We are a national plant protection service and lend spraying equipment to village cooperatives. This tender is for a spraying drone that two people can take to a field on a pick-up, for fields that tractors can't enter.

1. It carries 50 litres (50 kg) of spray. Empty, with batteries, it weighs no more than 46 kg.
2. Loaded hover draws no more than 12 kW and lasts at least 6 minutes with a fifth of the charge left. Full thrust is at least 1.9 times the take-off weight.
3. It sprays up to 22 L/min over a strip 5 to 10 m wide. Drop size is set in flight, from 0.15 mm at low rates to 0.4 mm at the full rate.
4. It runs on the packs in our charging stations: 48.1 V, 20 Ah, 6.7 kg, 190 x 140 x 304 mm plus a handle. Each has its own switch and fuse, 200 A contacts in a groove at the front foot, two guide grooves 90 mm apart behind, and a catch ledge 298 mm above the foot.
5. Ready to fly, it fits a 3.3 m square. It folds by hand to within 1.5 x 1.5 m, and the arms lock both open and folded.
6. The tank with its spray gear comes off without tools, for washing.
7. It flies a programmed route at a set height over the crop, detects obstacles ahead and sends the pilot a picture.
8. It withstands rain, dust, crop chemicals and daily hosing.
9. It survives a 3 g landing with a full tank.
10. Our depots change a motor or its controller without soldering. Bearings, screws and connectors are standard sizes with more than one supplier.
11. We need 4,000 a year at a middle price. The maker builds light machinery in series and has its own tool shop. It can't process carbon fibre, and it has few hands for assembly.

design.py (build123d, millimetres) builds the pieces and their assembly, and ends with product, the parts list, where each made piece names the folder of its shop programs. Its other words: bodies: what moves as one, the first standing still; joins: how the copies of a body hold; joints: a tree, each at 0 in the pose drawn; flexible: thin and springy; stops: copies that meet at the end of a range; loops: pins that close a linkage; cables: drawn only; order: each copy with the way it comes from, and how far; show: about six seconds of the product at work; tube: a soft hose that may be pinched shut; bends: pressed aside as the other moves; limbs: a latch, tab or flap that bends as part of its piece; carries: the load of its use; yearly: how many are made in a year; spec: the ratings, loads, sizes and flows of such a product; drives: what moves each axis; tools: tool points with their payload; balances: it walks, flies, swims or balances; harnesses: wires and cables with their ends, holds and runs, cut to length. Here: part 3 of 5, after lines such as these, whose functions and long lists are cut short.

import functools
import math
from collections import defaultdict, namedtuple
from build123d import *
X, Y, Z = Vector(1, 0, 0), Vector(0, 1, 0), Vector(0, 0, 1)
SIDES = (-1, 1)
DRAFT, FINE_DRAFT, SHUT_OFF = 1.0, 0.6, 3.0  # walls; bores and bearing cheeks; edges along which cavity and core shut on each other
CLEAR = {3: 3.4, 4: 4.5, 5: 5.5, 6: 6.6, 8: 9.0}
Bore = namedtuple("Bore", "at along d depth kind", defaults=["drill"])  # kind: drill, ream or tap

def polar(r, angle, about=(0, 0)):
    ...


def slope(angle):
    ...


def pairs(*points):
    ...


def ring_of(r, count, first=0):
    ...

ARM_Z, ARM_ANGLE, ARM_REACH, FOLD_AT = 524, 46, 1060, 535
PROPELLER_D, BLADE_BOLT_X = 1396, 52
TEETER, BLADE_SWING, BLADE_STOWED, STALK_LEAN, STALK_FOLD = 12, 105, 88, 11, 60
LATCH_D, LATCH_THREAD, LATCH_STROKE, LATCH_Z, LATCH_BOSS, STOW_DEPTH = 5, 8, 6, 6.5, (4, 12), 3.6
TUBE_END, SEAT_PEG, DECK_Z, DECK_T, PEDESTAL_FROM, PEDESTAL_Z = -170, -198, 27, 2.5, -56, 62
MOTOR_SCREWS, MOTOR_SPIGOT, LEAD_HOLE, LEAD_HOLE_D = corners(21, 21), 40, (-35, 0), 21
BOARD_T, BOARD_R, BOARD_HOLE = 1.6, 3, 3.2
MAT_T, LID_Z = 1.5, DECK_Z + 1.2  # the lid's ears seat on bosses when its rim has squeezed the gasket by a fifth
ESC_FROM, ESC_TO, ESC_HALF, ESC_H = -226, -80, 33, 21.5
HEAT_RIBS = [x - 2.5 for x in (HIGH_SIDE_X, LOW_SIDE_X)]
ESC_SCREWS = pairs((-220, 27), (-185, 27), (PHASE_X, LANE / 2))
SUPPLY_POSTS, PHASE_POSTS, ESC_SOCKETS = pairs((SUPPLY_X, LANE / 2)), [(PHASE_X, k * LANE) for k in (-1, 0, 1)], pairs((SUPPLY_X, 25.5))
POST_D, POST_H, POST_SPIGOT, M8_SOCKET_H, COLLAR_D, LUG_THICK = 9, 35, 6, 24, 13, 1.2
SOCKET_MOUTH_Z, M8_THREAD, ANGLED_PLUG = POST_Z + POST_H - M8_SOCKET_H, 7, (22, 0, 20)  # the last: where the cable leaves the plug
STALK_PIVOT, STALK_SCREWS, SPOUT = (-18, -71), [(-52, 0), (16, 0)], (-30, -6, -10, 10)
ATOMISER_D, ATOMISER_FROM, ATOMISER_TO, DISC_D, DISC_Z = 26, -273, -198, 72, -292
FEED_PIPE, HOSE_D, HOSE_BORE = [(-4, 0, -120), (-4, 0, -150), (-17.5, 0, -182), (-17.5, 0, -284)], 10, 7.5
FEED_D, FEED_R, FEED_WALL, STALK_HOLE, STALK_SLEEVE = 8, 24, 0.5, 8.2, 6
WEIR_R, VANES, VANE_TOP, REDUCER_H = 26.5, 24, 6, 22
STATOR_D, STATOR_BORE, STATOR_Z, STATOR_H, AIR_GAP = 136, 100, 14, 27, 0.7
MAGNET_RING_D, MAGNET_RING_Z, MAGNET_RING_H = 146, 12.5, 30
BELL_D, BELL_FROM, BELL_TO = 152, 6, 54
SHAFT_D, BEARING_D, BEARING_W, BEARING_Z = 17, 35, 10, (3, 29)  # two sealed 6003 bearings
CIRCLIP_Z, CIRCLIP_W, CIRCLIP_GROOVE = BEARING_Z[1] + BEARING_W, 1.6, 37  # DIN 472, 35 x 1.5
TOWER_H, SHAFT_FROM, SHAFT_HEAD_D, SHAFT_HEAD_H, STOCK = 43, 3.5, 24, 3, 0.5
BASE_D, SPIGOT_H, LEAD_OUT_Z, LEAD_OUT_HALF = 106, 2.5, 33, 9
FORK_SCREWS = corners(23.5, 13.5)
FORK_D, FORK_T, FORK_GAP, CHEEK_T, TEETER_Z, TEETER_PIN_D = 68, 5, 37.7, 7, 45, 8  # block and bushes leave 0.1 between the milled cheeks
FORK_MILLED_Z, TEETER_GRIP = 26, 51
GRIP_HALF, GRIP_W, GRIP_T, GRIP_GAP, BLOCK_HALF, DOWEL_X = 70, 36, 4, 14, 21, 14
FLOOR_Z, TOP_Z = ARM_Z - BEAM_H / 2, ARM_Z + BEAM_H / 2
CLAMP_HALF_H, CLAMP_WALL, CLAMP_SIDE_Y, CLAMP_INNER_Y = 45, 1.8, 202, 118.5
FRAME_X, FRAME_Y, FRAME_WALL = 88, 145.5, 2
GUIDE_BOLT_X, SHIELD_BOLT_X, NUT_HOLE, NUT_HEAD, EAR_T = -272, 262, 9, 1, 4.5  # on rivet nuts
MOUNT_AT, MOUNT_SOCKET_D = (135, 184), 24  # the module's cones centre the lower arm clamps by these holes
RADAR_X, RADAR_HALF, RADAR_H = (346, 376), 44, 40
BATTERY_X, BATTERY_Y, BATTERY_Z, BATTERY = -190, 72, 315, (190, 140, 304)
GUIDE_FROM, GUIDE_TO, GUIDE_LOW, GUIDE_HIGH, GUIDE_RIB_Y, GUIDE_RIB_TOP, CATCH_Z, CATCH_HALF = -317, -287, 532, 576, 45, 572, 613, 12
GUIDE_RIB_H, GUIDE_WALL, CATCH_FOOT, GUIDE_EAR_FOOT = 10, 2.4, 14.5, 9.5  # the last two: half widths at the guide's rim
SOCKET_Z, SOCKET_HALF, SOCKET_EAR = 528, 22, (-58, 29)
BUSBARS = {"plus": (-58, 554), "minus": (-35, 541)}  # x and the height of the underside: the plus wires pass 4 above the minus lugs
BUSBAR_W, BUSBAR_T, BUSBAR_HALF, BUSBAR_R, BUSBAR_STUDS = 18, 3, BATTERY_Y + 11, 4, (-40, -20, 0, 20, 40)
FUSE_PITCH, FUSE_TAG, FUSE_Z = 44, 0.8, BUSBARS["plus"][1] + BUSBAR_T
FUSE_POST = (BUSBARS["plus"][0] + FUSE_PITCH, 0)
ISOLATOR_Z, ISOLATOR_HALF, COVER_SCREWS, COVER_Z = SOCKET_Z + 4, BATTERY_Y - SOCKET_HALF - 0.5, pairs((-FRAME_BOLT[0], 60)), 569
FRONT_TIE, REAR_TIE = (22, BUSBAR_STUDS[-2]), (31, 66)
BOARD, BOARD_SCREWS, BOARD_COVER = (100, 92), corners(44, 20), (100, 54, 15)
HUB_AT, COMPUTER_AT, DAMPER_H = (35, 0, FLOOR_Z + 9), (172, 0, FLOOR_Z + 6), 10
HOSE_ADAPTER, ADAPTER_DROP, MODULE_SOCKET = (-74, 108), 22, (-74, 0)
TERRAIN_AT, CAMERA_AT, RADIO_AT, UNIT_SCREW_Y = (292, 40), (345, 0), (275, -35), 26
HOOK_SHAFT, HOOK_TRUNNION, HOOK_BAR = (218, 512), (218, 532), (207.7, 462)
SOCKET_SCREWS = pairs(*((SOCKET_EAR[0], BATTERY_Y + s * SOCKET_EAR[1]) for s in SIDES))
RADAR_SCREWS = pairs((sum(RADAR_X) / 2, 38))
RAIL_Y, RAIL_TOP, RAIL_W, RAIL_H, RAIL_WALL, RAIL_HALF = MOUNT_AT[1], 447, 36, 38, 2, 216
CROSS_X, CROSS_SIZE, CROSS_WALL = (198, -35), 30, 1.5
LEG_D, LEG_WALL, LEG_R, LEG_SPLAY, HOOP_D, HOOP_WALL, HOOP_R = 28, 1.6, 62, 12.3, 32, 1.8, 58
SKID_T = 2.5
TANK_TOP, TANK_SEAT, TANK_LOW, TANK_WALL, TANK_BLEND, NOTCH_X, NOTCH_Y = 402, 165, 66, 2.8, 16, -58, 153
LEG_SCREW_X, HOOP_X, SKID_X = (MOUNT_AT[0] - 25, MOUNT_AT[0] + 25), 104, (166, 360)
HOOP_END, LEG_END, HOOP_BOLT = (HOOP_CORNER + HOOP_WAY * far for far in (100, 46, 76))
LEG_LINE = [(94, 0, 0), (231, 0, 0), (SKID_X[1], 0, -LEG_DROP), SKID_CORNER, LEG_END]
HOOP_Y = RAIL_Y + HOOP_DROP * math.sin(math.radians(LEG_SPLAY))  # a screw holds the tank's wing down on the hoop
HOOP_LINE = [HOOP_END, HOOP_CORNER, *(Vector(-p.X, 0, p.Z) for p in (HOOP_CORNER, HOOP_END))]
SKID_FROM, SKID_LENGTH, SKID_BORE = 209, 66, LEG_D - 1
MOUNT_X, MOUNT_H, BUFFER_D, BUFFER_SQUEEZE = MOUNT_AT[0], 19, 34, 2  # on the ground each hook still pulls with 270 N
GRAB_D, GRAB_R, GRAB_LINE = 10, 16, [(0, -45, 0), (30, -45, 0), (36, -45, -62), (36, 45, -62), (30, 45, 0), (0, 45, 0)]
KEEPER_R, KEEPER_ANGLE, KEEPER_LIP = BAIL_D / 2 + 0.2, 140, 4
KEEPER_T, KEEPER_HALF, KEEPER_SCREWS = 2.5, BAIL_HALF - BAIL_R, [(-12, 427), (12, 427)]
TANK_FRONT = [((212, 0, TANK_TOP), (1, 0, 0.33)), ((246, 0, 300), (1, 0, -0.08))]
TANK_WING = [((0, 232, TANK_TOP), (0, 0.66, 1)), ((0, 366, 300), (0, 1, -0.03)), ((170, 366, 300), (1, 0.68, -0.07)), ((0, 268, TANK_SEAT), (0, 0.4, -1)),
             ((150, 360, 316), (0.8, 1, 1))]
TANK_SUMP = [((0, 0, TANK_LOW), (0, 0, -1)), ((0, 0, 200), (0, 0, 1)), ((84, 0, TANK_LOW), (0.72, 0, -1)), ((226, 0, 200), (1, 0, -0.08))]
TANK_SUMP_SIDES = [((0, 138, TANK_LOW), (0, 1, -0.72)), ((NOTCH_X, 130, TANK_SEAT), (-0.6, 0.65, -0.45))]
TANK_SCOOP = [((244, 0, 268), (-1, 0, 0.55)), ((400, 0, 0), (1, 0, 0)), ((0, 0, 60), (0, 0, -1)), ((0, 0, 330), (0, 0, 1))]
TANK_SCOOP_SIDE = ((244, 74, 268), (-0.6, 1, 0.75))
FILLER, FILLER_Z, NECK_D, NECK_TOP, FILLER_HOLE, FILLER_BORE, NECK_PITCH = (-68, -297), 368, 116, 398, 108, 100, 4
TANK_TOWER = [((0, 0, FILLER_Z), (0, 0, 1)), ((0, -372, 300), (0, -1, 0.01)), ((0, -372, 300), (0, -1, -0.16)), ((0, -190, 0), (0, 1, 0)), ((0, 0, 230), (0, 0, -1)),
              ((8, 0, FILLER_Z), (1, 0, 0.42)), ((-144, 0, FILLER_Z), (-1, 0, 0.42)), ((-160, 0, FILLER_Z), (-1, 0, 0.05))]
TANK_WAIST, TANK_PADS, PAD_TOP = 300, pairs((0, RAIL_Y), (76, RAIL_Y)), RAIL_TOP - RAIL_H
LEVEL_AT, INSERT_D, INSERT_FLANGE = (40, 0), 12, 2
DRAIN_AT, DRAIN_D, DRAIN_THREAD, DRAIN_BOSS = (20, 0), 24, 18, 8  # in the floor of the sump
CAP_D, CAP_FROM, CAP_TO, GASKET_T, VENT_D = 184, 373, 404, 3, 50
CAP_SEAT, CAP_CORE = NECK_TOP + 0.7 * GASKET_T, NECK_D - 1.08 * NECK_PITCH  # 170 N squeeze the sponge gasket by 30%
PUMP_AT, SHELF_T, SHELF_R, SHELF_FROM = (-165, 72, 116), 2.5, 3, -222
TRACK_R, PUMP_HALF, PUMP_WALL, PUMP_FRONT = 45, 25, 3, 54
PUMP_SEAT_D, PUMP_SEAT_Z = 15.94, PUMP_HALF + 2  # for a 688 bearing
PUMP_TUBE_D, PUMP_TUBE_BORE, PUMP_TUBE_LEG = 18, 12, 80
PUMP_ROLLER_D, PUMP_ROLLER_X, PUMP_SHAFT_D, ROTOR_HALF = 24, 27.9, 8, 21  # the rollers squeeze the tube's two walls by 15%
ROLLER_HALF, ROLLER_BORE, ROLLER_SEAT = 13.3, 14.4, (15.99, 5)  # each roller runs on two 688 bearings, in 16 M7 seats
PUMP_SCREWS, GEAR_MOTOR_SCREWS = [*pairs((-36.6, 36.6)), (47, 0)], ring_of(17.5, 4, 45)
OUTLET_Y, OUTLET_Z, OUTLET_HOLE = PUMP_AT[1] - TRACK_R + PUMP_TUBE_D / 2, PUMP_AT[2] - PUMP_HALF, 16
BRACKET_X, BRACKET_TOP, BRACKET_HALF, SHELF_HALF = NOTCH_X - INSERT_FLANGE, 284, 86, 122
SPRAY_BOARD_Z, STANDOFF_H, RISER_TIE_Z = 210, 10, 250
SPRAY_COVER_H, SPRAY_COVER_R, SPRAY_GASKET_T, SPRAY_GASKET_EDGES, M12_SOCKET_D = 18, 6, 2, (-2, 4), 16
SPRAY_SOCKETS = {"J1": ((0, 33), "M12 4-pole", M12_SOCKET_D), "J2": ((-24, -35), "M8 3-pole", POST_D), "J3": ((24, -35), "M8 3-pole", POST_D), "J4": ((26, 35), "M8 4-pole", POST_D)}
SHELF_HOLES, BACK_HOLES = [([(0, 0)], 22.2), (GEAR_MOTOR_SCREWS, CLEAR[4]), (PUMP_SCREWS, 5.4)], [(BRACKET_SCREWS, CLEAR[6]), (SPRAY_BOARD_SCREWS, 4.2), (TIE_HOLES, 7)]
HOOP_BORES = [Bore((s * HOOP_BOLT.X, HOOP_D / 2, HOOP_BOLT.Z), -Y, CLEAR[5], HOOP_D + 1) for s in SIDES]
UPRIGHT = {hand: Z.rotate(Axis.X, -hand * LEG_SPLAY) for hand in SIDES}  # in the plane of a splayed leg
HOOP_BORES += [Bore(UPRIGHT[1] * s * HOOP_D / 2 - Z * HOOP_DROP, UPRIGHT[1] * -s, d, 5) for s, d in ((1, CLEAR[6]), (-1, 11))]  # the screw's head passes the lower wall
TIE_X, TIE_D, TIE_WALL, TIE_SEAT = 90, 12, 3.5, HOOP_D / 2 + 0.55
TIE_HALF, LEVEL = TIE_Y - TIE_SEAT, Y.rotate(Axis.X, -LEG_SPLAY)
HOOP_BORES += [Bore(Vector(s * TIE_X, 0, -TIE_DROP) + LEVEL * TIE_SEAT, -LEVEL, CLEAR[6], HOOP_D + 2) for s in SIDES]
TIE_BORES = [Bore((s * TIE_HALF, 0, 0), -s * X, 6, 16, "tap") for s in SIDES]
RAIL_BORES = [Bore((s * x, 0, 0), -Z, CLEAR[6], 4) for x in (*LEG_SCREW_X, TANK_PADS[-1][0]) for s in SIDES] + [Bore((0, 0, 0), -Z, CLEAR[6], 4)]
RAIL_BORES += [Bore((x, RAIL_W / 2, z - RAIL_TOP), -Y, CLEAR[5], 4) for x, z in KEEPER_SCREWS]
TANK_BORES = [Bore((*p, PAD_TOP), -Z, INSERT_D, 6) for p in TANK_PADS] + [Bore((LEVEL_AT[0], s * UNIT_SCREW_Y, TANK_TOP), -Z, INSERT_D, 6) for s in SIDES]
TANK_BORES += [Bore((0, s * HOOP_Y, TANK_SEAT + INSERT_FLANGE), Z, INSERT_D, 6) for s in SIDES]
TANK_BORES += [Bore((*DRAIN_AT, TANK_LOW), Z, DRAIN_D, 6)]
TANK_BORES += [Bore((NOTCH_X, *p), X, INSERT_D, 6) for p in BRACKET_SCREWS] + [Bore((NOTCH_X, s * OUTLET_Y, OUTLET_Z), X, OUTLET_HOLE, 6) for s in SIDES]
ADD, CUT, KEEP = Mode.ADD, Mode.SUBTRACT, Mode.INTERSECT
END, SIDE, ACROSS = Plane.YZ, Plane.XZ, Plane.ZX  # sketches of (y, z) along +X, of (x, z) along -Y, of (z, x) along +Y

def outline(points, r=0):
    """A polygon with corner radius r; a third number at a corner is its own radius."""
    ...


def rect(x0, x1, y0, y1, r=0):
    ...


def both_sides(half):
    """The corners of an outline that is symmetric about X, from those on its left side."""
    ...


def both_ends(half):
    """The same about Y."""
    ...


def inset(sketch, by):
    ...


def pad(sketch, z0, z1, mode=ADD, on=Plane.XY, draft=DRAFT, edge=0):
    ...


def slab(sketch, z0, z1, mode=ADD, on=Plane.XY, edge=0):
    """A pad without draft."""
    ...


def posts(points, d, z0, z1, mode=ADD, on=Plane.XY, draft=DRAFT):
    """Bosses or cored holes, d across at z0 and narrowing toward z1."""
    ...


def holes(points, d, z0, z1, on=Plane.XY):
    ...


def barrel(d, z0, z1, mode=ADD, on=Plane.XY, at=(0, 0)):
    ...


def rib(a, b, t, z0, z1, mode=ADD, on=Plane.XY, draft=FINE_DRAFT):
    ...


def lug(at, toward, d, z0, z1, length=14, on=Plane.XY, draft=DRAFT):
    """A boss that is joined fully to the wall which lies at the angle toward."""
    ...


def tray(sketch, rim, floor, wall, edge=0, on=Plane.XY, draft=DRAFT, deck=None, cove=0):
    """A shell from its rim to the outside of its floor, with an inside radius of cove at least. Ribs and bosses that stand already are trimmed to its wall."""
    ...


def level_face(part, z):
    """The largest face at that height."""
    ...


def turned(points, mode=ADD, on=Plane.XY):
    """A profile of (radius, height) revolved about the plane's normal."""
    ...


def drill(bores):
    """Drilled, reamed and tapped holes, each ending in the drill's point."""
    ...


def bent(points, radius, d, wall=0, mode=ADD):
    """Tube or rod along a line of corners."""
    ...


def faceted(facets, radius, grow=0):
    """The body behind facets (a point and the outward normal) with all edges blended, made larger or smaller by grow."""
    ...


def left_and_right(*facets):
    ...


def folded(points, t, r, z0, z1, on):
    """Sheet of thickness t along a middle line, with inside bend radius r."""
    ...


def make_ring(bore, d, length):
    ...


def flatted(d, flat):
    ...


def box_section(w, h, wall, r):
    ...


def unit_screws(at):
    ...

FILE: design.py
def make_busbar_isolator():
    """Carries both busbars with a wall between them and the hub's fuse, and ends in the bridges to which the arm wires are tied."""
    z, half, between = ISOLATOR_Z + 2.5, ISOLATOR_HALF, sum(x for x, _ in BUSBARS.values()) / 2
    with BuildPart() as isolator:
        pad(rect(-70, -20, -half, half, 3), ISOLATOR_Z, z)
        pad(rect(REAR_TIE[0] - 3, REAR_TIE[0] + 3, -REAR_TIE[1] - 9, REAR_TIE[1] + 9, 2), ISOLATOR_Z, z)
        for y in filter(None, BUSBAR_STUDS):
            pad(rect(-22, REAR_TIE[0], y - 3, y + 3), ISOLATOR_Z, z)
        for at, (long, wide) in ((FRONT_TIE, (7, 1.3)), (REAR_TIE, (1.3, 7))):
            for x, y in pairs(at):
                pad(rect(x - long, x + long, y - wide, y + wide), z, z + 9.6)
        rib((between, 1.5 - half), (between, half - 1.5), 2.4, z, BUSBARS["plus"][1] + 2)
        for x, top in BUSBARS.values():
            for y in (-30, -10, 10, 30):
                rib((x - 8, y), (x + 8, y), 2, z, top)
        fillet([e for root in level_face(isolator, z).inner_wires() if isolator.part.is_inside(Face(root).center()) for e in root.edges()], 1)
        lug(FUSE_POST, 180, 14, ISOLATOR_Z, z, 8)
        posts([FUSE_POST], 12.4, z, FUSE_Z)
        holes([FUSE_POST], 6, FUSE_Z - 9, FUSE_Z)  # for an M5 insert
        posts([FUSE_POST], 6, FUSE_Z - 9, z, CUT)
        holes(SOCKET_SCREWS[:2], CLEAR[5], ISOLATOR_Z, z)
    return isolator.part


def make_busbar_cover():
    with BuildPart() as cover:
        for at in COVER_SCREWS:
            lug(at, 180, 10, COVER_Z + 1, TOP_Z)
        tray(rect(-84.5, FUSE_POST[0] + 10, -88, 88, 5), TOP_Z, COVER_Z + 2, 1.8, edge=2.4, deck=2)
        posts(COVER_SCREWS, CLEAR[4] + 0.1, TOP_Z, COVER_Z + 2, CUT)
    return cover.part


def make_board_cover():
    """Shields the chips of a board and leaves its two rows of sockets free."""
    length, width, height = BOARD_COVER
    with BuildPart() as cover:
        tray(outline(both_sides([(length / 2, 13), (38, 13), (38, width / 2), (-38, width / 2), (-38, 13), (-length / 2, 13)]), 3.5), 0, height, 1.5, edge=2.3)
        for x, y in BOARD_SCREWS:
            pad(rect(*sorted((x * 0.84, x * 1.12)), *sorted((y * 0.6, y * 1.2)), 3), 0, 2)
        holes(BOARD_SCREWS, CLEAR[3], 0, 2)
    return cover.part


def spray_cover_outline():
    return rect(*(s * (size / 2 + 4) for size in BOARD for s in SIDES), SPRAY_COVER_R)


def make_spray_cover():
    """Shuts the spray board in against the pump bracket. Its four wells sit on the board when its rim has squeezed the gasket by 30%."""
    rim = SHELF_T + 0.7 * SPRAY_GASKET_T - STANDOFF_H - BOARD_T
    with BuildPart() as cover:
        tray(spray_cover_outline(), rim, SPRAY_COVER_H, 2, edge=4)
        posts(BOARD_SCREWS, 11.4, SPRAY_COVER_H - 1, 0)
        posts(BOARD_SCREWS, 8, SPRAY_COVER_H, 2, CUT)
        holes(BOARD_SCREWS, BOARD_HOLE, 0, 2)
        for at, _, d in SPRAY_SOCKETS.values():
            holes([at], d + 4, SPRAY_COVER_H - 2, SPRAY_COVER_H)
    return cover.part


def make_spray_gasket():
    with BuildPart() as gasket:
        for by, mode in zip(SPRAY_GASKET_EDGES, (ADD, CUT)):
            slab(inset(spray_cover_outline(), by), 0, SPRAY_GASKET_T, mode)
    return gasket.part


def make_small_board():
    """The bare hub, flight and spray boards."""
    with BuildPart() as board:
        with BuildSketch():
            RectangleRounded(*BOARD, BOARD_R)
            with Locations(BOARD_SCREWS):
                Circle(BOARD_HOLE / 2, mode=CUT)
        extrude(amount=BOARD_T)
    return board.part


def make_controller_board():
    with BuildPart() as board:
        slab(rect(ESC_FROM, ESC_TO, -ESC_HALF, ESC_HALF, BOARD_R), 0, BOARD_T)
        holes(ESC_SCREWS, BOARD_HOLE, 0, BOARD_T)
        holes(SUPPLY_POSTS + PHASE_POSTS, POST_SPIGOT + 0.2, 0, BOARD_T)
    return board.part


# ======================================================================== Spray module
def make_side_rail():
    """An upturned channel: the legs' upper ends lie in it."""
    with BuildPart() as rail:
        slab(rect(-RAIL_W / 2, RAIL_W / 2, -RAIL_H, 0), -RAIL_HALF, RAIL_HALF, on=END)
        slab(rect(RAIL_WALL - RAIL_W / 2, RAIL_W / 2 - RAIL_WALL, -RAIL_H, -RAIL_WALL), -RAIL_HALF, RAIL_HALF, CUT, END)
        drill(RAIL_BORES)
    return rail.part


def make_cross_rail():
    half = RAIL_Y - RAIL_W / 2
    with BuildPart() as rail:
        slab(box_section(CROSS_SIZE, CROSS_SIZE, CROSS_WALL, 2), -half, half, on=ACROSS)
    return rail.part


def make_grab_handle():
    with BuildPart() as handle:
        bent(GRAB_LINE, GRAB_R, GRAB_D)
    return handle.part


def leg_bores(hand):
    """The holes for the rail's screws stand upright once the leg is splayed."""
    upright = UPRIGHT[hand]
    return [*(Bore(X * x + upright * LEG_D / 2, -upright, NUT_HOLE, 5) for x in LEG_SCREW_X), Bore(HOOP_BOLT + Y * LEG_D / 2, -Y, CLEAR[5], LEG_D + 1)]


def landing_leg(hand):
    with BuildPart() as leg:
        bent(LEG_LINE, LEG_R, LEG_D, LEG_WALL)
        drill(leg_bores(hand))
    return leg.part


def make_leg_left_hand():
    return landing_leg(1)


def make_leg_right_hand():
    return landing_leg(-1)


def make_hoop():
    """Joins the two legs of a side, and carries the tank's wing."""
    with BuildPart() as hoop:
        bent(HOOP_LINE, HOOP_R, HOOP_D, HOOP_WALL)
        drill(HOOP_BORES)
    return hoop.part


def make_cross_tie():
    with BuildPart() as tie:
        barrel(TIE_D, -TIE_HALF, TIE_HALF, on=END)
        barrel(TIE_D - 2 * TIE_WALL, -TIE_HALF, TIE_HALF, CUT, END)
        drill(TIE_BORES)
    return tie.part


def make_skid_sleeve():
    return make_ring(SKID_BORE, LEG_D + 2 * SKID_T, SKID_LENGTH)


def make_module_mount():
    """Its cone finds the arm clamp's socket from 8 mm aside; the spigot under it takes the side loads."""
    reach, r, deck = LEG_SCREW_X[1] - MOUNT_X, MOUNT_SOCKET_D / 2, FLOOR_Z + 1 - RAIL_TOP
    with BuildPart() as mount:
        pad(rect(-reach - 9, reach + 9, -RAIL_W / 2, RAIL_W / 2, 8), 0, 4)
        turned([(0, 4), (BUFFER_D / 2 + 0.7, 4), (BUFFER_D / 2 + 0.4, MOUNT_H), (r - 0.1, MOUNT_H), (r - 0.35, deck, 2), (3, deck + 12, 2), (0, deck + 12)])
        turned([(0, 0), (BUFFER_D / 2 - 3, 0), (BUFFER_D / 2 - 3.3, MOUNT_H - 3.8), (r - 3.7, MOUNT_H - 3.8), (r - 4, deck - 1.2), (1.2, deck + 8.4), (0, deck + 8.4)], CUT)
        posts([(-reach, 0), (reach, 0)], CLEAR[6] + 0.1, 0, 4, CUT)
    return mount.part


def make_buffer():
    top, bore = ARM_Z - CLAMP_HALF_H - RAIL_TOP - MOUNT_H + BUFFER_SQUEEZE, MOUNT_SOCKET_D / 2 - 0.5
    with BuildPart() as buffer:
        turned([(bore, 0), (BUFFER_D / 2, 0), (BUFFER_D / 2, top, 1), (bore, top)])
    return buffer.part


def keeper_line():
    """The middle line of the keeper in (y, z): up the rail, then over the bail's bar."""
    y, tangent = RAIL_Y + RAIL_W / 2 + KEEPER_T / 2, (KEEPER_R + KEEPER_T / 2) * slope(KEEPER_ANGLE / 2)
    corner = (y, HOOK_BAR[1] + tangent)
    return [(y, 417), corner, polar(tangent + KEEPER_LIP, 90 - KEEPER_ANGLE, corner)]


def make_keeper():
    with BuildPart() as keeper:
        folded(keeper_line(), KEEPER_T, KEEPER_R, -KEEPER_HALF, KEEPER_HALF, END)
        holes(KEEPER_SCREWS, CLEAR[5], -220, -190, SIDE)
    return keeper.part

@functools.cache
def tank_body(wall):
    """The tank's outside, or with a wall the room in it: a middle, two wings beside the batteries, a sump and the filler tower."""
    level = [((0, 0, TANK_TOP), Z), ((0, 0, TANK_SEAT), -Z)]
    notch = [((NOTCH_X, 0, 0), -X)]
    rear = [((-x, y, z), (-i, j, k)) for (x, y, z), (i, j, k) in TANK_FRONT + TANK_WING if i]
    wing = faceted(level + TANK_FRONT + TANK_WING + rear + [((0, NOTCH_Y, 0), -Y)], TANK_BLEND, -wall)
    gusset = faceted(level + [((NOTCH_X + i * far, NOTCH_Y, 0), (i, j, 0)) for i, j, far in ((-1, -1, 14), (1, 1, 80), (-1, 1, 110), (1, -1, 110))], TANK_BLEND, -wall)
    with BuildPart() as tank:
        add(faceted(level + notch + TANK_FRONT + left_and_right(((0, NOTCH_Y + 45, 0), (0, 1, 0))), TANK_BLEND, -wall))
        for part in (wing, gusset):
            add(part)
            add(part.mirror(SIDE))
        add(faceted(notch + TANK_SUMP + left_and_right(*TANK_SUMP_SIDES), TANK_BLEND, -wall))
        add(faceted(TANK_SCOOP + left_and_right(TANK_SCOOP_SIDE), 10, wall), mode=CUT)
        add(faceted(TANK_TOWER, 10, -wall))
        turned([(0, FILLER_Z - wall), (CAP_D / 2 + 3 + wall, FILLER_Z - wall, 3 + wall), (CAP_D / 2 + 6 + wall, 420), (0, 420)], CUT, Plane((*FILLER, 0)))
        less = wall * slope(22.5)
        posts(pairs((0, HOOP_Y)), 32 + 2 * less, TANK_SEAT + wall, TANK_SEAT + wall + INSERT_FLANGE, CUT, draft=45)  # sinks the bosses over the hoops
        for x, y in TANK_PADS:
            pad(rect(x - 28 + less, x + 28 - less, y - 26 + less, y + 26 - less, 16 - less), TANK_TOP - wall, PAD_TOP - wall, draft=45)
    return tank.part


def make_tank():
    with BuildPart() as tank:
        add(tank_body(0))
        add(tank_body(TANK_WALL), mode=CUT)
        barrel(FILLER_HOLE, FILLER_Z - 6, FILLER_Z, CUT, at=FILLER)
        drill(TANK_BORES)
    return tank.part


def filler_cap_moulding():
    """A wide grip ring round the threaded skirt, with six ribs and the vent's spigot on top."""
    r, roof = CAP_D / 2, CAP_SEAT + 1.1
    with BuildPart() as cap:
        turned([(r, CAP_FROM), (r - 1, CAP_TO + 3, 5), (r - 13, CAP_TO + 3, 2), (r - 16, roof + 2.5), (9, roof + 2.5), (8.8, roof + 16), (6.5, roof + 16), (6.3, roof + 2.5), (4, roof + 2.5),
                (4, roof), (CAP_CORE / 2 - 0.1, roof), (CAP_CORE / 2 + 0.12, CAP_FROM + 5), (NECK_D / 2 + 2.4, CAP_FROM + 5), (NECK_D / 2 + 2.8, roof), (r - 14.6, roof),
                (r - 11.6, CAP_TO + 0.5), (r - 5, CAP_TO + 0.5), (r - 3.5, CAP_TO - 1), (r - 2.5, CAP_FROM)])
        for angle in range(0, 360, 60):
            rib(polar(VENT_D / 2 + 5, angle), polar(r - 14, angle), 2.4, roof + 2, CAP_TO + 2.5, draft=2)
    return cap.part


def make_filler_cap():
    with BuildPart() as cap:
        add(filler_cap_moulding())
        barrel(NECK_D, CAP_FROM, CAP_SEAT, CUT)  # the thread, and its relief, which keeps the gasket
    return cap.part


def make_vent_knob():
    """Welded to the cap's spigot by three ribs, between which the air passes."""
    with BuildPart() as knob:
        for angle in range(0, 360, 120):
            rib(polar(6, angle), polar(15, angle), 1.8, 20, 6)
        tray(outline(ring_of(VENT_D / 2 + 1.5, 6), 9), 0, 20, 2, edge=4, draft=3)
        posts([(0, 0)], 17.76, 6, 12.5, CUT, draft=0.85)
    return knob.part


def pump_places(points):
    return [(PUMP_AT[0] + x, s * PUMP_AT[1] + y) for s in SIDES for x, y in points]


def shelf_outline(end=BRACKET_X):
    return both_sides([(SHELF_FROM, SHELF_HALF, 10), (-130, SHELF_HALF, 10), (-104, BRACKET_HALF, 6), (end, BRACKET_HALF)])


def make_pump_bracket():
    """A shelf for both pumps, whose back carries the spray board."""
    t, z = SHELF_T, PUMP_AT[2]
    with BuildPart() as bracket:
        folded([(SHELF_FROM, z + t / 2), (BRACKET_X - t / 2, z + t / 2), (BRACKET_X - t / 2, BRACKET_TOP)], t, SHELF_R, -SHELF_HALF, SHELF_HALF, SIDE)
        slab(outline(shelf_outline()), z, BRACKET_TOP, KEEP)
        for points, d in SHELF_HOLES:
            holes(pump_places(points), d, z, z + t)
        for points, d in BACK_HOLES:
            holes(points, d, BRACKET_X - t, BRACKET_X, END)
    return bracket.part


def pump_tube_ways():
    return [Solid.make_cylinder(PUMP_TUBE_D / 2 - 0.3, 60, Plane((PUMP_FRONT - 6, s * (TRACK_R - PUMP_TUBE_D / 2), 0), z_dir=X)) for s in SIDES]


def pump_half():
    """Half of the round track, from the plane of the tube to the floor."""
    r = TRACK_R + PUMP_WALL
    with BuildPart() as half:
        lug(PUMP_SCREWS[2], 0, 9.4, PUMP_HALF, 0, draft=FINE_DRAFT)
        tray(outline([(PUMP_FRONT, -r, 4), (PUMP_FRONT, r, 4), (-r, r, r - 0.1), (-r, -r, r - 0.1)]), 0, PUMP_HALF, PUMP_WALL, draft=FINE_DRAFT, cove=PUMP_WALL / 2)
        for (x, y), toward in zip(PUMP_SCREWS, (45, -45)):
            lug((x, y), toward, 9.4, 0, PUMP_HALF, 5.6, draft=FINE_DRAFT)
        posts(PUMP_SCREWS, 4.9, 0, PUMP_HALF, CUT, draft=FINE_DRAFT)
        add(pump_tube_ways(), mode=CUT)
    return half.part


def make_pump_housing():
    with BuildPart() as housing:
        add(pump_half())
        holes([(0, 0)], 22.2, PUMP_HALF - PUMP_WALL, PUMP_HALF)  # centres on the gear motor's pilot
        holes(GEAR_MOTOR_SCREWS, 8.4, PUMP_HALF - PUMP_WALL, PUMP_HALF)
    return housing.part


def pump_cover_moulding():
    with BuildPart() as cover:
        add(pump_half())
        posts([(0, 0)], 22, PUMP_HALF, PUMP_HALF + 5)
        barrel(PUMP_SEAT_D - STOCK, PUMP_HALF - PUMP_WALL, PUMP_SEAT_Z, CUT)
        barrel(12.5, PUMP_SEAT_Z, PUMP_SEAT_Z + 1, CUT)
        holes([(-26, 0)], 4, PUMP_HALF - PUMP_WALL, PUMP_HALF)  # drains a burst tube
    return cover.part


def make_pump_cover():
    with BuildPart() as cover:
        add(pump_cover_moulding())
        barrel(PUMP_SEAT_D, PUMP_HALF - PUMP_WALL, PUMP_SEAT_Z, CUT)
    return cover.part


def make_pump_rotor():
    """One of two like halves, on the flat of the gear motor's shaft."""
    with BuildPart() as rotor:
        slab(outline(both_ends([(PUMP_ROLLER_X + 8, -7, 5), (PUMP_ROLLER_X + 8, 7, 5), (0, 14, 20)]) + [(0, -14, 20)]), ROTOR_HALF - 3, ROTOR_HALF)
        posts([(0, 0)], 15, ROTOR_HALF - 3, 0)
        for d, low in ((14, ROLLER_HALF + 0.7), (10.5, ROLLER_HALF + 0.1)):  # seats of the pins, which touch only the bearings' inner rings
            posts([(s * PUMP_ROLLER_X, 0) for s in SIDES], d, ROTOR_HALF - 3, low)
        slab(flatted(PUMP_SHAFT_D - 0.04, 2.98), 0, ROTOR_HALF, CUT)
        pad(flatted(PUMP_SHAFT_D + 0.3, 3.15), 0, ROTOR_HALF - 3, CUT, draft=FINE_DRAFT)
        for d, top in ((7.93, ROTOR_HALF - 1), (5, ROTOR_HALF)):  # the roller pins are pressed in between two shoulders
            holes([(s * PUMP_ROLLER_X, 0) for s in SIDES], d, 0, top)
    return rotor.part


def make_pump_roller():
    d, width = ROLLER_SEAT
    with BuildPart() as roller:
        barrel(PUMP_ROLLER_D, -ROLLER_HALF, ROLLER_HALF)
        barrel(ROLLER_BORE, -ROLLER_HALF, ROLLER_HALF, CUT)
        for s in SIDES:
            barrel(d, s * ROLLER_HALF, s * (ROLLER_HALF - width), CUT)
    return roller.part


# ======================================================================== Bought parts, modelled by their outsides
def make_screw(standard, d, length):
    head, high = {"ISO4762": {3: (5.5, 3), 4: (7, 4), 5: (8.5, 5), 6: (10, 6), 8: (13, 8)}, "TAPPING": {3.5: (6.6, 2.9), 4.2: (8, 3.5)},
                  "ISO7380": {3: (5.7, 1.65), 4: (7.6, 2.2), 5: (9.5, 2.75), 6: (10.5, 3.3), 8: (14, 4.4)}}[standard][d]
    tip = [(0.1 * d, -length), (d / 2, 0.8 * d - length)] if standard == "TAPPING" else [(0.4 * d, -length), (d / 2, 0.1 * d - length)]
    crown = {"ISO4762": [(0.5, 0.9), (0.45, 1)], "ISO7380": [(0.5, 0.15), (0.45, 0.4), (0.21, 1)], "TAPPING": [(0.5, 0.58), (0.34, 1)]}[standard]
    with BuildPart() as screw:
        turned([(0, -length), *tip, (d / 2, 0), (head / 2, 0), *((head * r, high * z) for r, z in crown), (0, high)])
        slab(outline(ring_of(d * (0.46 if standard == "ISO4762" else 0.34), 6)), 0.45 * high, high, CUT)
    return screw.part


def make_nut(d, flats, high, collar=0):
    with BuildPart() as nut:
        slab(outline(ring_of(flats / 3 ** 0.5, 6)), 0, high)
        if collar:
            posts([(0, 0)], 0.94 * flats, high, high + collar, draft=20)
        barrel(d, 0, high + collar, CUT)
    return nut.part


def make_flanged(bore, d, length, flange_d, flange_t, closed=0):
    """Bushes, clinch nuts, rivet nuts and inserts: the flange stands on z = 0, the shank goes down."""
    with BuildPart() as part:
        if flange_t:
            barrel(flange_d, 0, flange_t)
        barrel(d, -length, 0)
        barrel(bore, closed - length, flange_t, CUT)
    return part.part


def make_rivet(d, grip):
    with BuildPart() as rivet:
        turned([(0, 0.6 * d), (0.55 * d, 0.42 * d), (0.87 * d, 0), (d / 2, 0), (d / 2, -grip), (0.87 * d, -grip), (0.55 * d, -grip - 0.42 * d), (0, -grip - 0.6 * d)])
    return rivet.part


def make_clevis_pin(d, grip, groove, clip):
    r = d / 2 - 0.02
    with BuildPart() as pin:
        turned([(0, 3), (r + 2, 3), (r + 3, 2), (r + 3, 0), (r, 0), (r, -grip), (groove / 2, -grip), (groove / 2, -grip - clip - 0.05), (r, -grip - clip - 0.05),
                (r, -grip - 3), (r - 1, -grip - 4), (0, -grip - 4)])
    return pin.part


def make_e_clip(groove, d, t):
    with BuildPart() as clip:
        add(make_ring(groove, d, t))
        slab(outline(both_sides([(0, 0.36 * groove), (d, 0.5 * groove)])), 0, t, CUT)
    return clip.part


def make_dowel(d, length):
    with BuildPart() as dowel:
        barrel(d, 0, length)
        chamfer(dowel.edges().filter_by(GeomType.CIRCLE), 0.5)
    return dowel.part


def make_spring_pin(d, length):
    """As fitted: the hole has closed it by 0.5."""
    with BuildPart() as pin:
        add(make_dowel(d, length))
        barrel(0.6 * d, 0, length, CUT)
        slab(rect(0, d, -0.3, 0.3), 0, length, CUT)
    return pin.part


def make_latch_body():
    """From its nose backward. The spring inside is not drawn."""
    with BuildPart() as body:
        barrel(LATCH_THREAD, 0, 16)
        slab(outline(ring_of(4.8, 6)), 16, 22)
        barrel(LATCH_D + 0.1, 0, 22, CUT)
    return body.part


def make_latch_pin():
    """Fully out, with its bevel toward +X."""
    with BuildPart() as pin:
        turned([(0, -LATCH_STROKE), (LATCH_D / 2, -LATCH_STROKE, 0.8), (LATCH_D / 2, 22), (4, 22), (4, 28), (6, 30), (6, 33, 1), (0, 33)])
        split(bisect_by=Plane((-1.5, 0, -LATCH_STROKE), z_dir=(-1, 0, 1)))
    return pin.part


def make_terminal_post():
    with BuildPart() as post:
        turned([(0, -BOARD_T), (POST_SPIGOT / 2, -BOARD_T), (POST_SPIGOT / 2, 0), (POST_D / 2, 0), (POST_D / 2, POST_H - 1), (POST_D / 2 - 0.3, POST_H), (0, POST_H)])
        barrel(5, POST_H - 10, POST_H, CUT)
    return post.part


def make_board_socket(d, bore, depth):
    """A potted round socket to IEC 61076-2 that is soldered upright on a board."""
    with BuildPart() as socket:
        barrel(d, 0, M8_SOCKET_H)
        barrel(bore, M8_SOCKET_H - depth - 0.5, M8_SOCKET_H, CUT)
        barrel(0.65 * bore, 0, M8_SOCKET_H)
    return socket.part


def make_m8_plug(angled):
    """A moulded right-angle plug, or a blanking cap."""
    reach, _, height = ANGLED_PLUG
    with BuildPart() as plug:
        barrel(10, 0, height + 3.5 if angled else 5)
        barrel(8, -M8_THREAD, 0)
        barrel(5.6, -M8_THREAD, 0, CUT)
        if angled:
            barrel(6.6, 0, reach, on=END, at=(0, height))
    return plug.part


def make_circlip():
    with BuildPart() as clip:
        add(make_ring(30.5, CIRCLIP_GROOVE - 0.1, 1.5))
        slab(rect(0, 30, -3, 3), 0, 1.5, CUT)
    return clip.part


def make_stator():
    """36 wound teeth, and the potted block from which the leads hang."""
    with BuildPart() as stator:
        barrel(STATOR_D, 0, STATOR_H)
        barrel(STATOR_BORE + 0.04, 0, STATOR_H, CUT)
        posts([(0, 0)], STATOR_BORE + 2, 0, 2, CUT, draft=45)
        with BuildSketch(Plane.XY.offset(-4.5)):
            with PolarLocations(60.5, 36):
                Rectangle(12, 8)
        extrude(amount=STATOR_H + 9)
        slab(rect(-54, LEAD_HOLE[0] + 7, -LEAD_OUT_HALF, LEAD_OUT_HALF), LEAD_OUT_Z - STATOR_Z, STATOR_H)
    return stator.part


def make_magnet_ring():
    """42 magnets in a steel ring."""
    with BuildPart() as ring:
        add(make_ring(STATOR_D + 2 * AIR_GAP, MAGNET_RING_D - 0.06, MAGNET_RING_H))
        chamfer(ring.edges().filter_by(GeomType.CIRCLE).group_by(SortBy.RADIUS)[-1], 0.6)
        with BuildSketch():
            with PolarLocations(STATOR_D / 2 + AIR_GAP, 42):
                Rectangle(4.4, 1.4)
        extrude(amount=MAGNET_RING_H, mode=CUT)
    return ring.part


def make_block(length, width, height):
    with BuildPart() as block:
        slab(rect(-length / 2, length / 2, -width / 2, width / 2), 0, height)
    return block.part


def make_atomiser_motor():
    with BuildPart() as motor:
        barrel(ATOMISER_D, ATOMISER_FROM, ATOMISER_TO)
        barrel(4.1, ATOMISER_FROM, ATOMISER_TO - 5, CUT)
    return motor.part


def make_flatted_shaft(d, flat, z0, shoulder, z1):
    with BuildPart() as shaft:
        slab(flatted(d, flat), z0, shoulder)
        barrel(d, shoulder, z1)
    return shaft.part


def make_atomiser_shaft():
    """The disc is held between the collar and a nut on the thin end, over which it slides."""
    with BuildPart() as shaft:
        add(make_flatted_shaft(4, 1.5, DISC_Z + 0.5, DISC_Z + 14, ATOMISER_TO - 5.1))
        barrel(7, DISC_Z + 14, DISC_Z + 15)
        slab(flatted(3, 1.45), DISC_Z - 7, DISC_Z + 0.5)
    return shaft.part


def make_gear_motor():
    with BuildPart() as motor:
        turned([(0, -5), (11, -5), (11, 0), (24, 0), (24, 42), (21, 44), (21, 98, 3), (0, 98)])
        barrel(PUMP_SHAFT_D + 0.1, -5, 24, CUT)
        holes(GEAR_MOTOR_SCREWS, 4, 0, 10)
    return motor.part


def make_pump_tube():
    # Round all along, though the rollers flatten it
    r = TRACK_R - PUMP_TUBE_D / 2
    with BuildPart() as tube:
        with BuildLine() as path:
            Line((PUMP_TUBE_LEG, r), (0, r))
            ThreePointArc((0, r), (-r, 0), (0, -r))
            Line((0, -r), (PUMP_TUBE_LEG, -r))
        with BuildSketch(Plane((PUMP_TUBE_LEG, r, 0), z_dir=X)):
            Circle(PUMP_TUBE_D / 2)
            Circle(PUMP_TUBE_BORE / 2, mode=CUT)
        sweep(path=path.wire())
    return tube.part


def make_filler_neck():
    r, hole, top = FILLER_BORE / 2, FILLER_HOLE / 2, NECK_TOP - FILLER_Z
    with BuildPart() as neck:
        turned([(r, -4), (hole - 1, -4), (hole, -3), (hole, 0), (63, 0), (63, 3), (NECK_D / 2, 3), (NECK_D / 2, top), (r, top)])
    return neck.part


def make_tank_outlet():
    """Along Z, out of the tank's wall."""
    reach = NOTCH_X - PUMP_AT[0] - PUMP_TUBE_LEG + 18
    with BuildPart() as outlet:
        turned([(4.5, -10), (OUTLET_HOLE / 2, -10), (OUTLET_HOLE / 2, 0), (12, 0), (12, 5), (8, 6), (8, reach - 18), (6.2, reach - 18), (6.2, reach - 2), (5.4, reach), (4.5, reach)])
    return outlet.part


def make_hose_elbow():
    """A 12 mm barb toward -X and a push-in socket for the 10 mm hose upward."""
    with BuildPart() as elbow:
        slab(rect(-9, 8, -8.5, 8.5, 3), -8, 9)
        barrel(12.4, -28, 0, on=END)
        barrel(15.6, 0, 24)
        barrel(8, -28, 3, CUT, END)
        barrel(HOSE_BORE, 0, 24, CUT)
    return elbow.part


def make_hose_reducer():
    """Push-in sockets for the feed pipe, which ends at z = 0, and for the hose above."""
    grip = FEED_D / 2 - 0.04
    with BuildPart() as reducer:
        turned([(grip, -16), (6.8, -16), (6.8, 0), (7.8, 2), (7.8, REDUCER_H), (HOSE_BORE / 2, REDUCER_H), (FEED_D / 2 - FEED_WALL, 0), (grip, 0)])
    return reducer.part


def make_vent_valve():
    """A duckbill that lets air in and no liquid out. Its slit is not drawn."""
    with BuildPart() as valve:
        turned([(2.8, 1.2), (6, 1.2), (6, 0), (4.15, 0), (4.15, -5), (0.8, -12), (0, -12), (0, -10.5), (2.8, -4.6)])
    return valve.part


def make_drain_plug():
    with BuildPart() as plug:
        barrel(DRAIN_THREAD, -10, 0)
        barrel(28, 0, 3)
        slab(rect(-14, 14, -2.5, 2.5, 2), 3, 12)
    return plug.part


def make_fuse():
    """Along X, from the hole of one tag to that of the other."""
    with BuildPart() as fuse:
        slab(rect(-5, FUSE_PITCH + 5, -4.7, 4.7, 3), 0, FUSE_TAG)
        barrel(8.4, 9, FUSE_PITCH - 9, on=END, at=(0, 4.4))
        holes([(0, 0), (FUSE_PITCH, 0)], CLEAR[5], 0, FUSE_TAG)
    return fuse.part


def make_board_damper():
    with BuildPart() as damper:
        barrel(8, 0, DAMPER_H)
        barrel(3, -4.5, 0)
        barrel(3, DAMPER_H - 5.5, DAMPER_H, CUT)
    return damper.part


def make_hose_adapter():
    """A push-in bulkhead elbow: its collar stands on z = 0, its mouth points along +X."""
    with BuildPart() as adapter:
        barrel(19, 0, 22)
        barrel(16, -ADAPTER_DROP, 0)
        barrel(16, 0, 20, on=END, at=(0, 13))
        barrel(HOSE_BORE + 0.5, -ADAPTER_DROP, 15, CUT)
        barrel(HOSE_BORE, 0, 20, CUT, END, (0, 13))
    return adapter.part


def make_module_socket():
    with BuildPart() as socket:
        barrel(19, 0, 8)
        barrel(16, -12, 0)
        add(Pos(0, 0, -12) * make_ring(8.2, 11, 9), mode=CUT)
    return socket.part


def make_battery():
    """A ribbed case with a carrying handle, a groove for the socket in front and a ledge for the catch behind."""
    (length, width, height), ledge = BATTERY, CATCH_Z - BATTERY_Z - 0.3
    x, y = length / 2, width / 2
    with BuildPart() as battery:
        slab(rect(-x, x, -y, y, 10), 0, height, edge=5)
        with BuildSketch(SIDE.offset(y - 3), SIDE.offset(-y)):
            with Locations((0, 85)), GridLocations(27, 20, 6, 7):
                Rectangle(18, 11)
        extrude(amount=3, mode=CUT)
        slab(rect(-50, 50, -32, 32, 8), height - 16, height, CUT)
        slab(outline(both_ends([(64, height - 1), (56, height + 16, 6)])), -11, 11, on=SIDE)
        slab(rect(-46, 46, height - 16, height + 6, 4), -11, 11, CUT, SIDE)
        barrel(16, height, height + 1.5, at=(74, 0))  # power button
        slab(rect(x - 17.3, x, -35.3, 35.3), 0, TOP_Z - BATTERY_Z, CUT)
        pad(rect(x - 23.3, x + 12, -41.3, 41.3), 0, 18, CUT, draft=20)  # all three grooves are flared at the foot
        for _, at in pairs((0, GUIDE_RIB_Y)):
            slab(rect(-x, GUIDE_RIB_H - 1.5 - x, at - 2.3, at + 2.3), 0, GUIDE_RIB_TOP - BATTERY_Z, CUT)
            pad(rect(-x - 12, GUIDE_RIB_H + 4.5 - x, at - 8.3, at + 8.3), 0, 18, CUT, draft=20)
        slab(outline([(-x, 0), (3.5 - x, 0), (3.5 - x, ledge - 45), (-x, ledge - 20)]), -CATCH_HALF - 6, CATCH_HALF + 6, CUT, SIDE)  # the barb runs free until the pack is guided
        slab(rect(-x, 10 - x, -18, 18), ledge, height, CUT)
    return battery.part


def make_battery_socket():
    """On the centre line of its battery, with a tapped terminal under each busbar."""
    with BuildPart() as socket:
        slab(rect(-FRAME_X - 24, -FRAME_X - 0.3, -35, 35), SOCKET_Z - 10, TOP_Z)
        chamfer(socket.edges().group_by(Axis.Z)[-1].sort_by(Axis.X)[:3], 4)
        slab(rect(-FRAME_X - 1, FRAME_WALL - FRAME_X, -SOCKET_HALF, SOCKET_HALF), SOCKET_Z, TOP_Z)
        for x, z in BUSBARS.values():
            slab(rect(-FRAME_X, x + 11, -SOCKET_HALF, SOCKET_HALF), SOCKET_Z, z)
        slab(rect(SOCKET_EAR[0] - 8, SOCKET_EAR[0] + 8, -35, 35, 4), SOCKET_Z, ISOLATOR_Z)
        holes(pairs(SOCKET_EAR), CLEAR[5], SOCKET_Z, ISOLATOR_Z)
        for x, z in BUSBARS.values():
            holes([(x, 0)], 6, z - 12, z)
        for y in (-24, -14, 14, 24):  # slots for the battery's blades
            slab(rect(-FRAME_X - 24, -FRAME_X - 10, y - 1, y + 1), SOCKET_Z, TOP_Z, CUT)
    return socket.part


def make_antenna():
    with BuildPart() as antenna:
        turned([(0, -9), (4, -9), (4, 0), (10, 0), (9, 32, 3), (0, 32)])
    return antenna.part


def make_radar():
    with BuildPart() as radar:
        slab(rect(*RADAR_X, -RADAR_HALF, RADAR_HALF, 4), 0, RADAR_H, edge=3)
        holes(RADAR_SCREWS, 4, 0, 10)
    return radar.part


def make_eared_unit(length, width, low, high, hole, lens=None):
    """A sealed sensor or radio with two ears that stand on z = 0."""
    with BuildPart() as unit:
        slab(rect(-length / 2, length / 2, -width / 2, width / 2, 4), low, high, edge=2)
        slab(rect(-7, 7, -UNIT_SCREW_Y - 7, UNIT_SCREW_Y + 7, 4), 0, 2.5)
        holes(unit_screws((0, 0)), hole, 0, 2.5)
        if lens:
            barrel(16, 0, length / 2 + 8, on=END, at=(0, lens))
    return unit.part


# ======================================================================== Layout: where each copy stands, on which body, and when it is fitted
PLACES, BODIES, ARM_PLUGS = defaultdict(list), defaultdict(list, frame=[]), {}
JOINS, JOINTS, STOPS, LOOPS, BENDS, LIMBS, DRIVES, MINUS_SCREWS = [], [], [], [], [], [], [], []
HERE, FLIP, LEFT_AND_RIGHT = Location(), Rot(180, 0, 0), (Rot(0, 0, 0), Rot(0, 0, 180))


def point(place, *at):
    return [round(v, 3) for v in (place * Pos(*at)).position]


def way(place, along):
    return [round(v, 6) for v in (place * Pos(Vector(along))).position - place.position]


def facing(at, along):
    return Plane(Vector(at), z_dir=along).location


def spread(place, points, z, turn=HERE):
    return [place * Pos(x, y, z) * turn for x, y in points]


class Bench:
    """The steps of one sub-assembly."""

    def __init__(self, body="frame"):
        self.steps, self.body = [], body

    def name(self, piece, place, body=None):
        PLACES[piece].append(place)
        BODIES[body or self.body].append(f"{piece}-{len(PLACES[piece])}")
        return f"{piece}-{len(PLACES[piece])}"

    def fit(self, piece, places, comes=Z, travel=120, body=None, join=None, **how):
        """Fits copies, which come along their own axis comes. join: (copy, kind)."""
        many = places if isinstance(places, list) else [places]
        names = [self.name(piece, place, body) for place in many]
        self.steps.append({"put": names, **(how or {"from": way(many[0], comes), "travel": travel})})
        JOINS.extend([name, *join] for name in names if join)
        return names if many is places else names[0]

    def unit(self, fixed, moving, place, body, comes=Z, travel=80):
        """The fixed and the moving part of a bought unit."""
        names = [self.name(fixed, place), self.name(moving, place, body)]
        self.steps.append({"put": names, "from": way(place, comes), "travel": travel})
        return names

    def take(self, name, bench, comes=None, travel=200, **how):
        self.steps += [{"group": name, "steps": bench.steps}, {"put": ["@" + name], **(how or {"from": list(comes), "travel": travel})}]


def hinge(name, on, place, axis, span=None, **more):
    JOINTS.append({"name": name, "type": "hinge", "on": on, "moves": name, "at": point(place, 0, 0, 0), "axis": way(place, axis), **({"range": span} if span else {}), **more})


def arm_place(arm, out):
    return Pos(0, 0, ARM_Z) * Rot(0, 0, arm.angle) * Pos(out, 0, 0)


def stalk_place(arm):
    return arm_place(arm, ARM_REACH) * Pos(STALK_PIVOT[0], 0, STALK_PIVOT[1]) * Rot(0, -STALK_LEAN, 0)


def rotor_place(arm):
    return arm_place(arm, ARM_REACH) * Pos(0, 0, PEDESTAL_Z) * Rot(0, 0, arm.azimuth - arm.angle)


def lift_motor(arm):
    bench, rotor = Bench(f"{arm.name} arm"), Bench(f"{arm.name} rotor")
    at, turning = arm_place(arm, ARM_REACH) * Pos(0, 0, PEDESTAL_Z), rotor_place(arm)
    base = bench.fit("Motor base", at)
    for z in BEARING_Z:
        outer, inner = bench.unit("Rotor bearing outer", "Rotor bearing inner", at * Pos(0, 0, z), rotor.body)
        JOINS.append([outer, base, "press"])
        if z == BEARING_Z[0]:
            bench.fit("Outer spacer", at * Pos(0, 0, z + BEARING_W))
            bench.fit("Inner spacer", at * Pos(0, 0, z + BEARING_W), body=rotor.body)
    bench.fit("Circlip", at * Pos(0, 0, CIRCLIP_Z), join=(base, "snap"))
    stator = bench.fit("Stator", at * Pos(0, 0, STATOR_Z), join=(base, "glue"))
    bell = rotor.fit("Motor bell", turning)
    magnets = rotor.fit("Magnet ring", turning * Pos(0, 0, MAGNET_RING_Z), -Z, join=(bell, "glue"))
    rotor.fit("Motor shaft", turning, join=(bell, "press"))
    bench.take(f"{arm.name} bell", rotor, Z, 100)
    bench.fit("Shaft washer", turning * Pos(0, 0, BEARING_Z[0]) * FLIP, body=rotor.body)
    bench.fit("Button screw M8x16", turning * Pos(0, 0, BEARING_Z[0] - 2) * FLIP, body=rotor.body)
    hinge(rotor.body, bench.body, at, Z * arm.hand, after={f"{arm.name} hub": -arm.tilt})
    DRIVES.append({"joint": rotor.body, "by": [stator, magnets], "rated": 20, "peak": 37, "speed": 2350 * 6})  # 535 N at 33 N m; loaded hover takes 1,600 rpm and 15 N m
    return bench


def propeller(arm):
    bench, hub = Bench(f"{arm.name} rotor"), Bench(f"{arm.name} hub")
    at = rotor_place(arm) * Pos(0, 0, BELL_TO)
    pivot = at * Pos(0, 0, TEETER_Z) * Rot(0, arm.tilt, 0)
    fork = bench.fit("Hub fork", at)
    bench.fit("Cap screw M6x16", spread(at, FORK_SCREWS, FORK_T))
    damper = bench.fit("Teeter damper", at, join=(fork, "press"))
    block, top = hub.fit("Teeter block", pivot), GRIP_GAP / 2 + GRIP_T
    for s in SIDES:
        hub.fit("Teeter bush", pivot * facing((0, s * GRIP_W / 2, 0), Y * s), join=(block, "press"))
    hub.fit("Hub pin", spread(pivot, [(-DOWEL_X, 0), (DOWEL_X, 0)], -10), join=(block, "press"))
    lower = hub.fit("Grip plate", pivot * Pos(0, 0, -top), -Z)
    bolts = [pivot * Rot(0, 0, turn) * Pos(BLADE_BOLT_X, 0, 0) for turn in (0, 180)]
    hub.fit("Blade sleeve", [b * Pos(0, 0, -GRIP_GAP / 2) for b in bolts])
    washers = hub.fit("Blade washer", [b * Pos(0, 0, -GRIP_GAP / 2) for b in bolts])
    for k, (bolt, swing) in enumerate(zip(bolts, arm.swings)):
        body = f"{arm.name} blade {k + 1}"
        welded, hand = Bench(body), "CCW" if arm.hand > 0 else "CW"
        blade = welded.fit(f"Blade {hand}", bolt * Rot(0, 0, swing))
        welded.fit(f"Blade skin {hand}", bolt * Rot(0, 0, swing), -Z, 30, join=(blade, "weld"))  # ultrasonic, all round its ledge
        hub.take(body, welded, way(bolt, Z), 120)
        hinge(body, hub.body, bolt, Z, [-BLADE_SWING - swing, BLADE_SWING - swing], holds_by=[washers[k], blade],
              after={hub.body: -arm.tilt, **({f"{arm.name} blade 2": -arm.swings[1]} if k == 0 else {})})
    hub.fit("Blade washer", [b * Pos(0, 0, GRIP_GAP / 2) * FLIP for b in bolts], -Z)
    hub.fit("Grip plate", pivot * Pos(0, 0, GRIP_GAP / 2))
    hub.fit("Button screw M8x35", [b * Pos(0, 0, top) for b in bolts])
    hub.fit("Lock nut M8", [b * Pos(0, 0, -top) * FLIP for b in bolts])
    bench.take(f"{arm.name} propeller", hub, Z, 250)
    pin = at * Rot(0, 0, 0 if arm.swings[1] > 0 else 180) * facing((0, TEETER_GRIP / 2, TEETER_Z), Y)
    held = bench.fit("Teeter pin", pin)
    bench.fit("E-clip 6", pin * Pos(0, 0, -TEETER_GRIP - 0.72), -X, 20, join=(held, "snap"))
    hinge(hub.body, bench.body, pivot, Y, [-TEETER - arm.tilt, TEETER - arm.tilt], holds_by=[damper, lower])
    STOPS.extend({"joint": hub.body, "at": s * TEETER - arm.tilt, "between": [lower, fork]} for s in SIDES)
    return bench


def stowed(arm):
    """The propeller with its hub level and both blades laid back along the arm."""
    return {f"{arm.name} hub": -arm.tilt, f"{arm.name} blade 1": BLADE_STOWED - arm.swings[0], f"{arm.name} blade 2": -BLADE_STOWED - arm.swings[1],
            f"{arm.name} rotor": arm.hand * (arm.angle + 90 - arm.azimuth) % 360}


def controller(arm):
    bench, board, at = Bench(f"{arm.name} arm"), Bench(f"{arm.name} arm"), arm_place(arm, ARM_REACH) * Pos(0, 0, LID_Z)
    lid, face = bench.fit("Controller lid", at), ESC_H - BOARD_T
    bench.fit("Thermal pad", spread(at, [(x, 0) for x in HEAT_RIBS], ESC_H), -Z, join=(lid, "glue"))  # self-adhesive
    soldered = (board.fit("Controller board", at * Pos(0, 0, ESC_H) * FLIP), "solder")
    board.fit("Terminal post", spread(at, SUPPLY_POSTS + PHASE_POSTS, face, FLIP), join=soldered)
    for poles, place in zip((4, 3), spread(at, ESC_SOCKETS, face, FLIP)):  # CAN, and the atomiser's 48 V
        board.fit(f"Socket M8 {poles}-pole", place, join=soldered)
    bench.take(f"{arm.name} board", board, -Z, 80)
    bench.fit("Button screw M3x8", spread(at, ESC_SCREWS, face, FLIP))
    return bench


def latch(bench, name, place, drawn_in, span, **more):
    """A latch pin that is drawn so far in, and moves through span."""
    pair = [bench.name("Latch body", place), bench.name("Latch pin", place * Pos(0, 0, drawn_in), name)]
    bench.steps.append({"put": pair, "from": way(place, Z), "travel": 22})
    JOINTS.append({"name": name, "type": "slide", "on": bench.body, "moves": name, "at": point(place, 0, 0, 0), "axis": way(place, Z), "range": span, "holds_by": pair, **more})
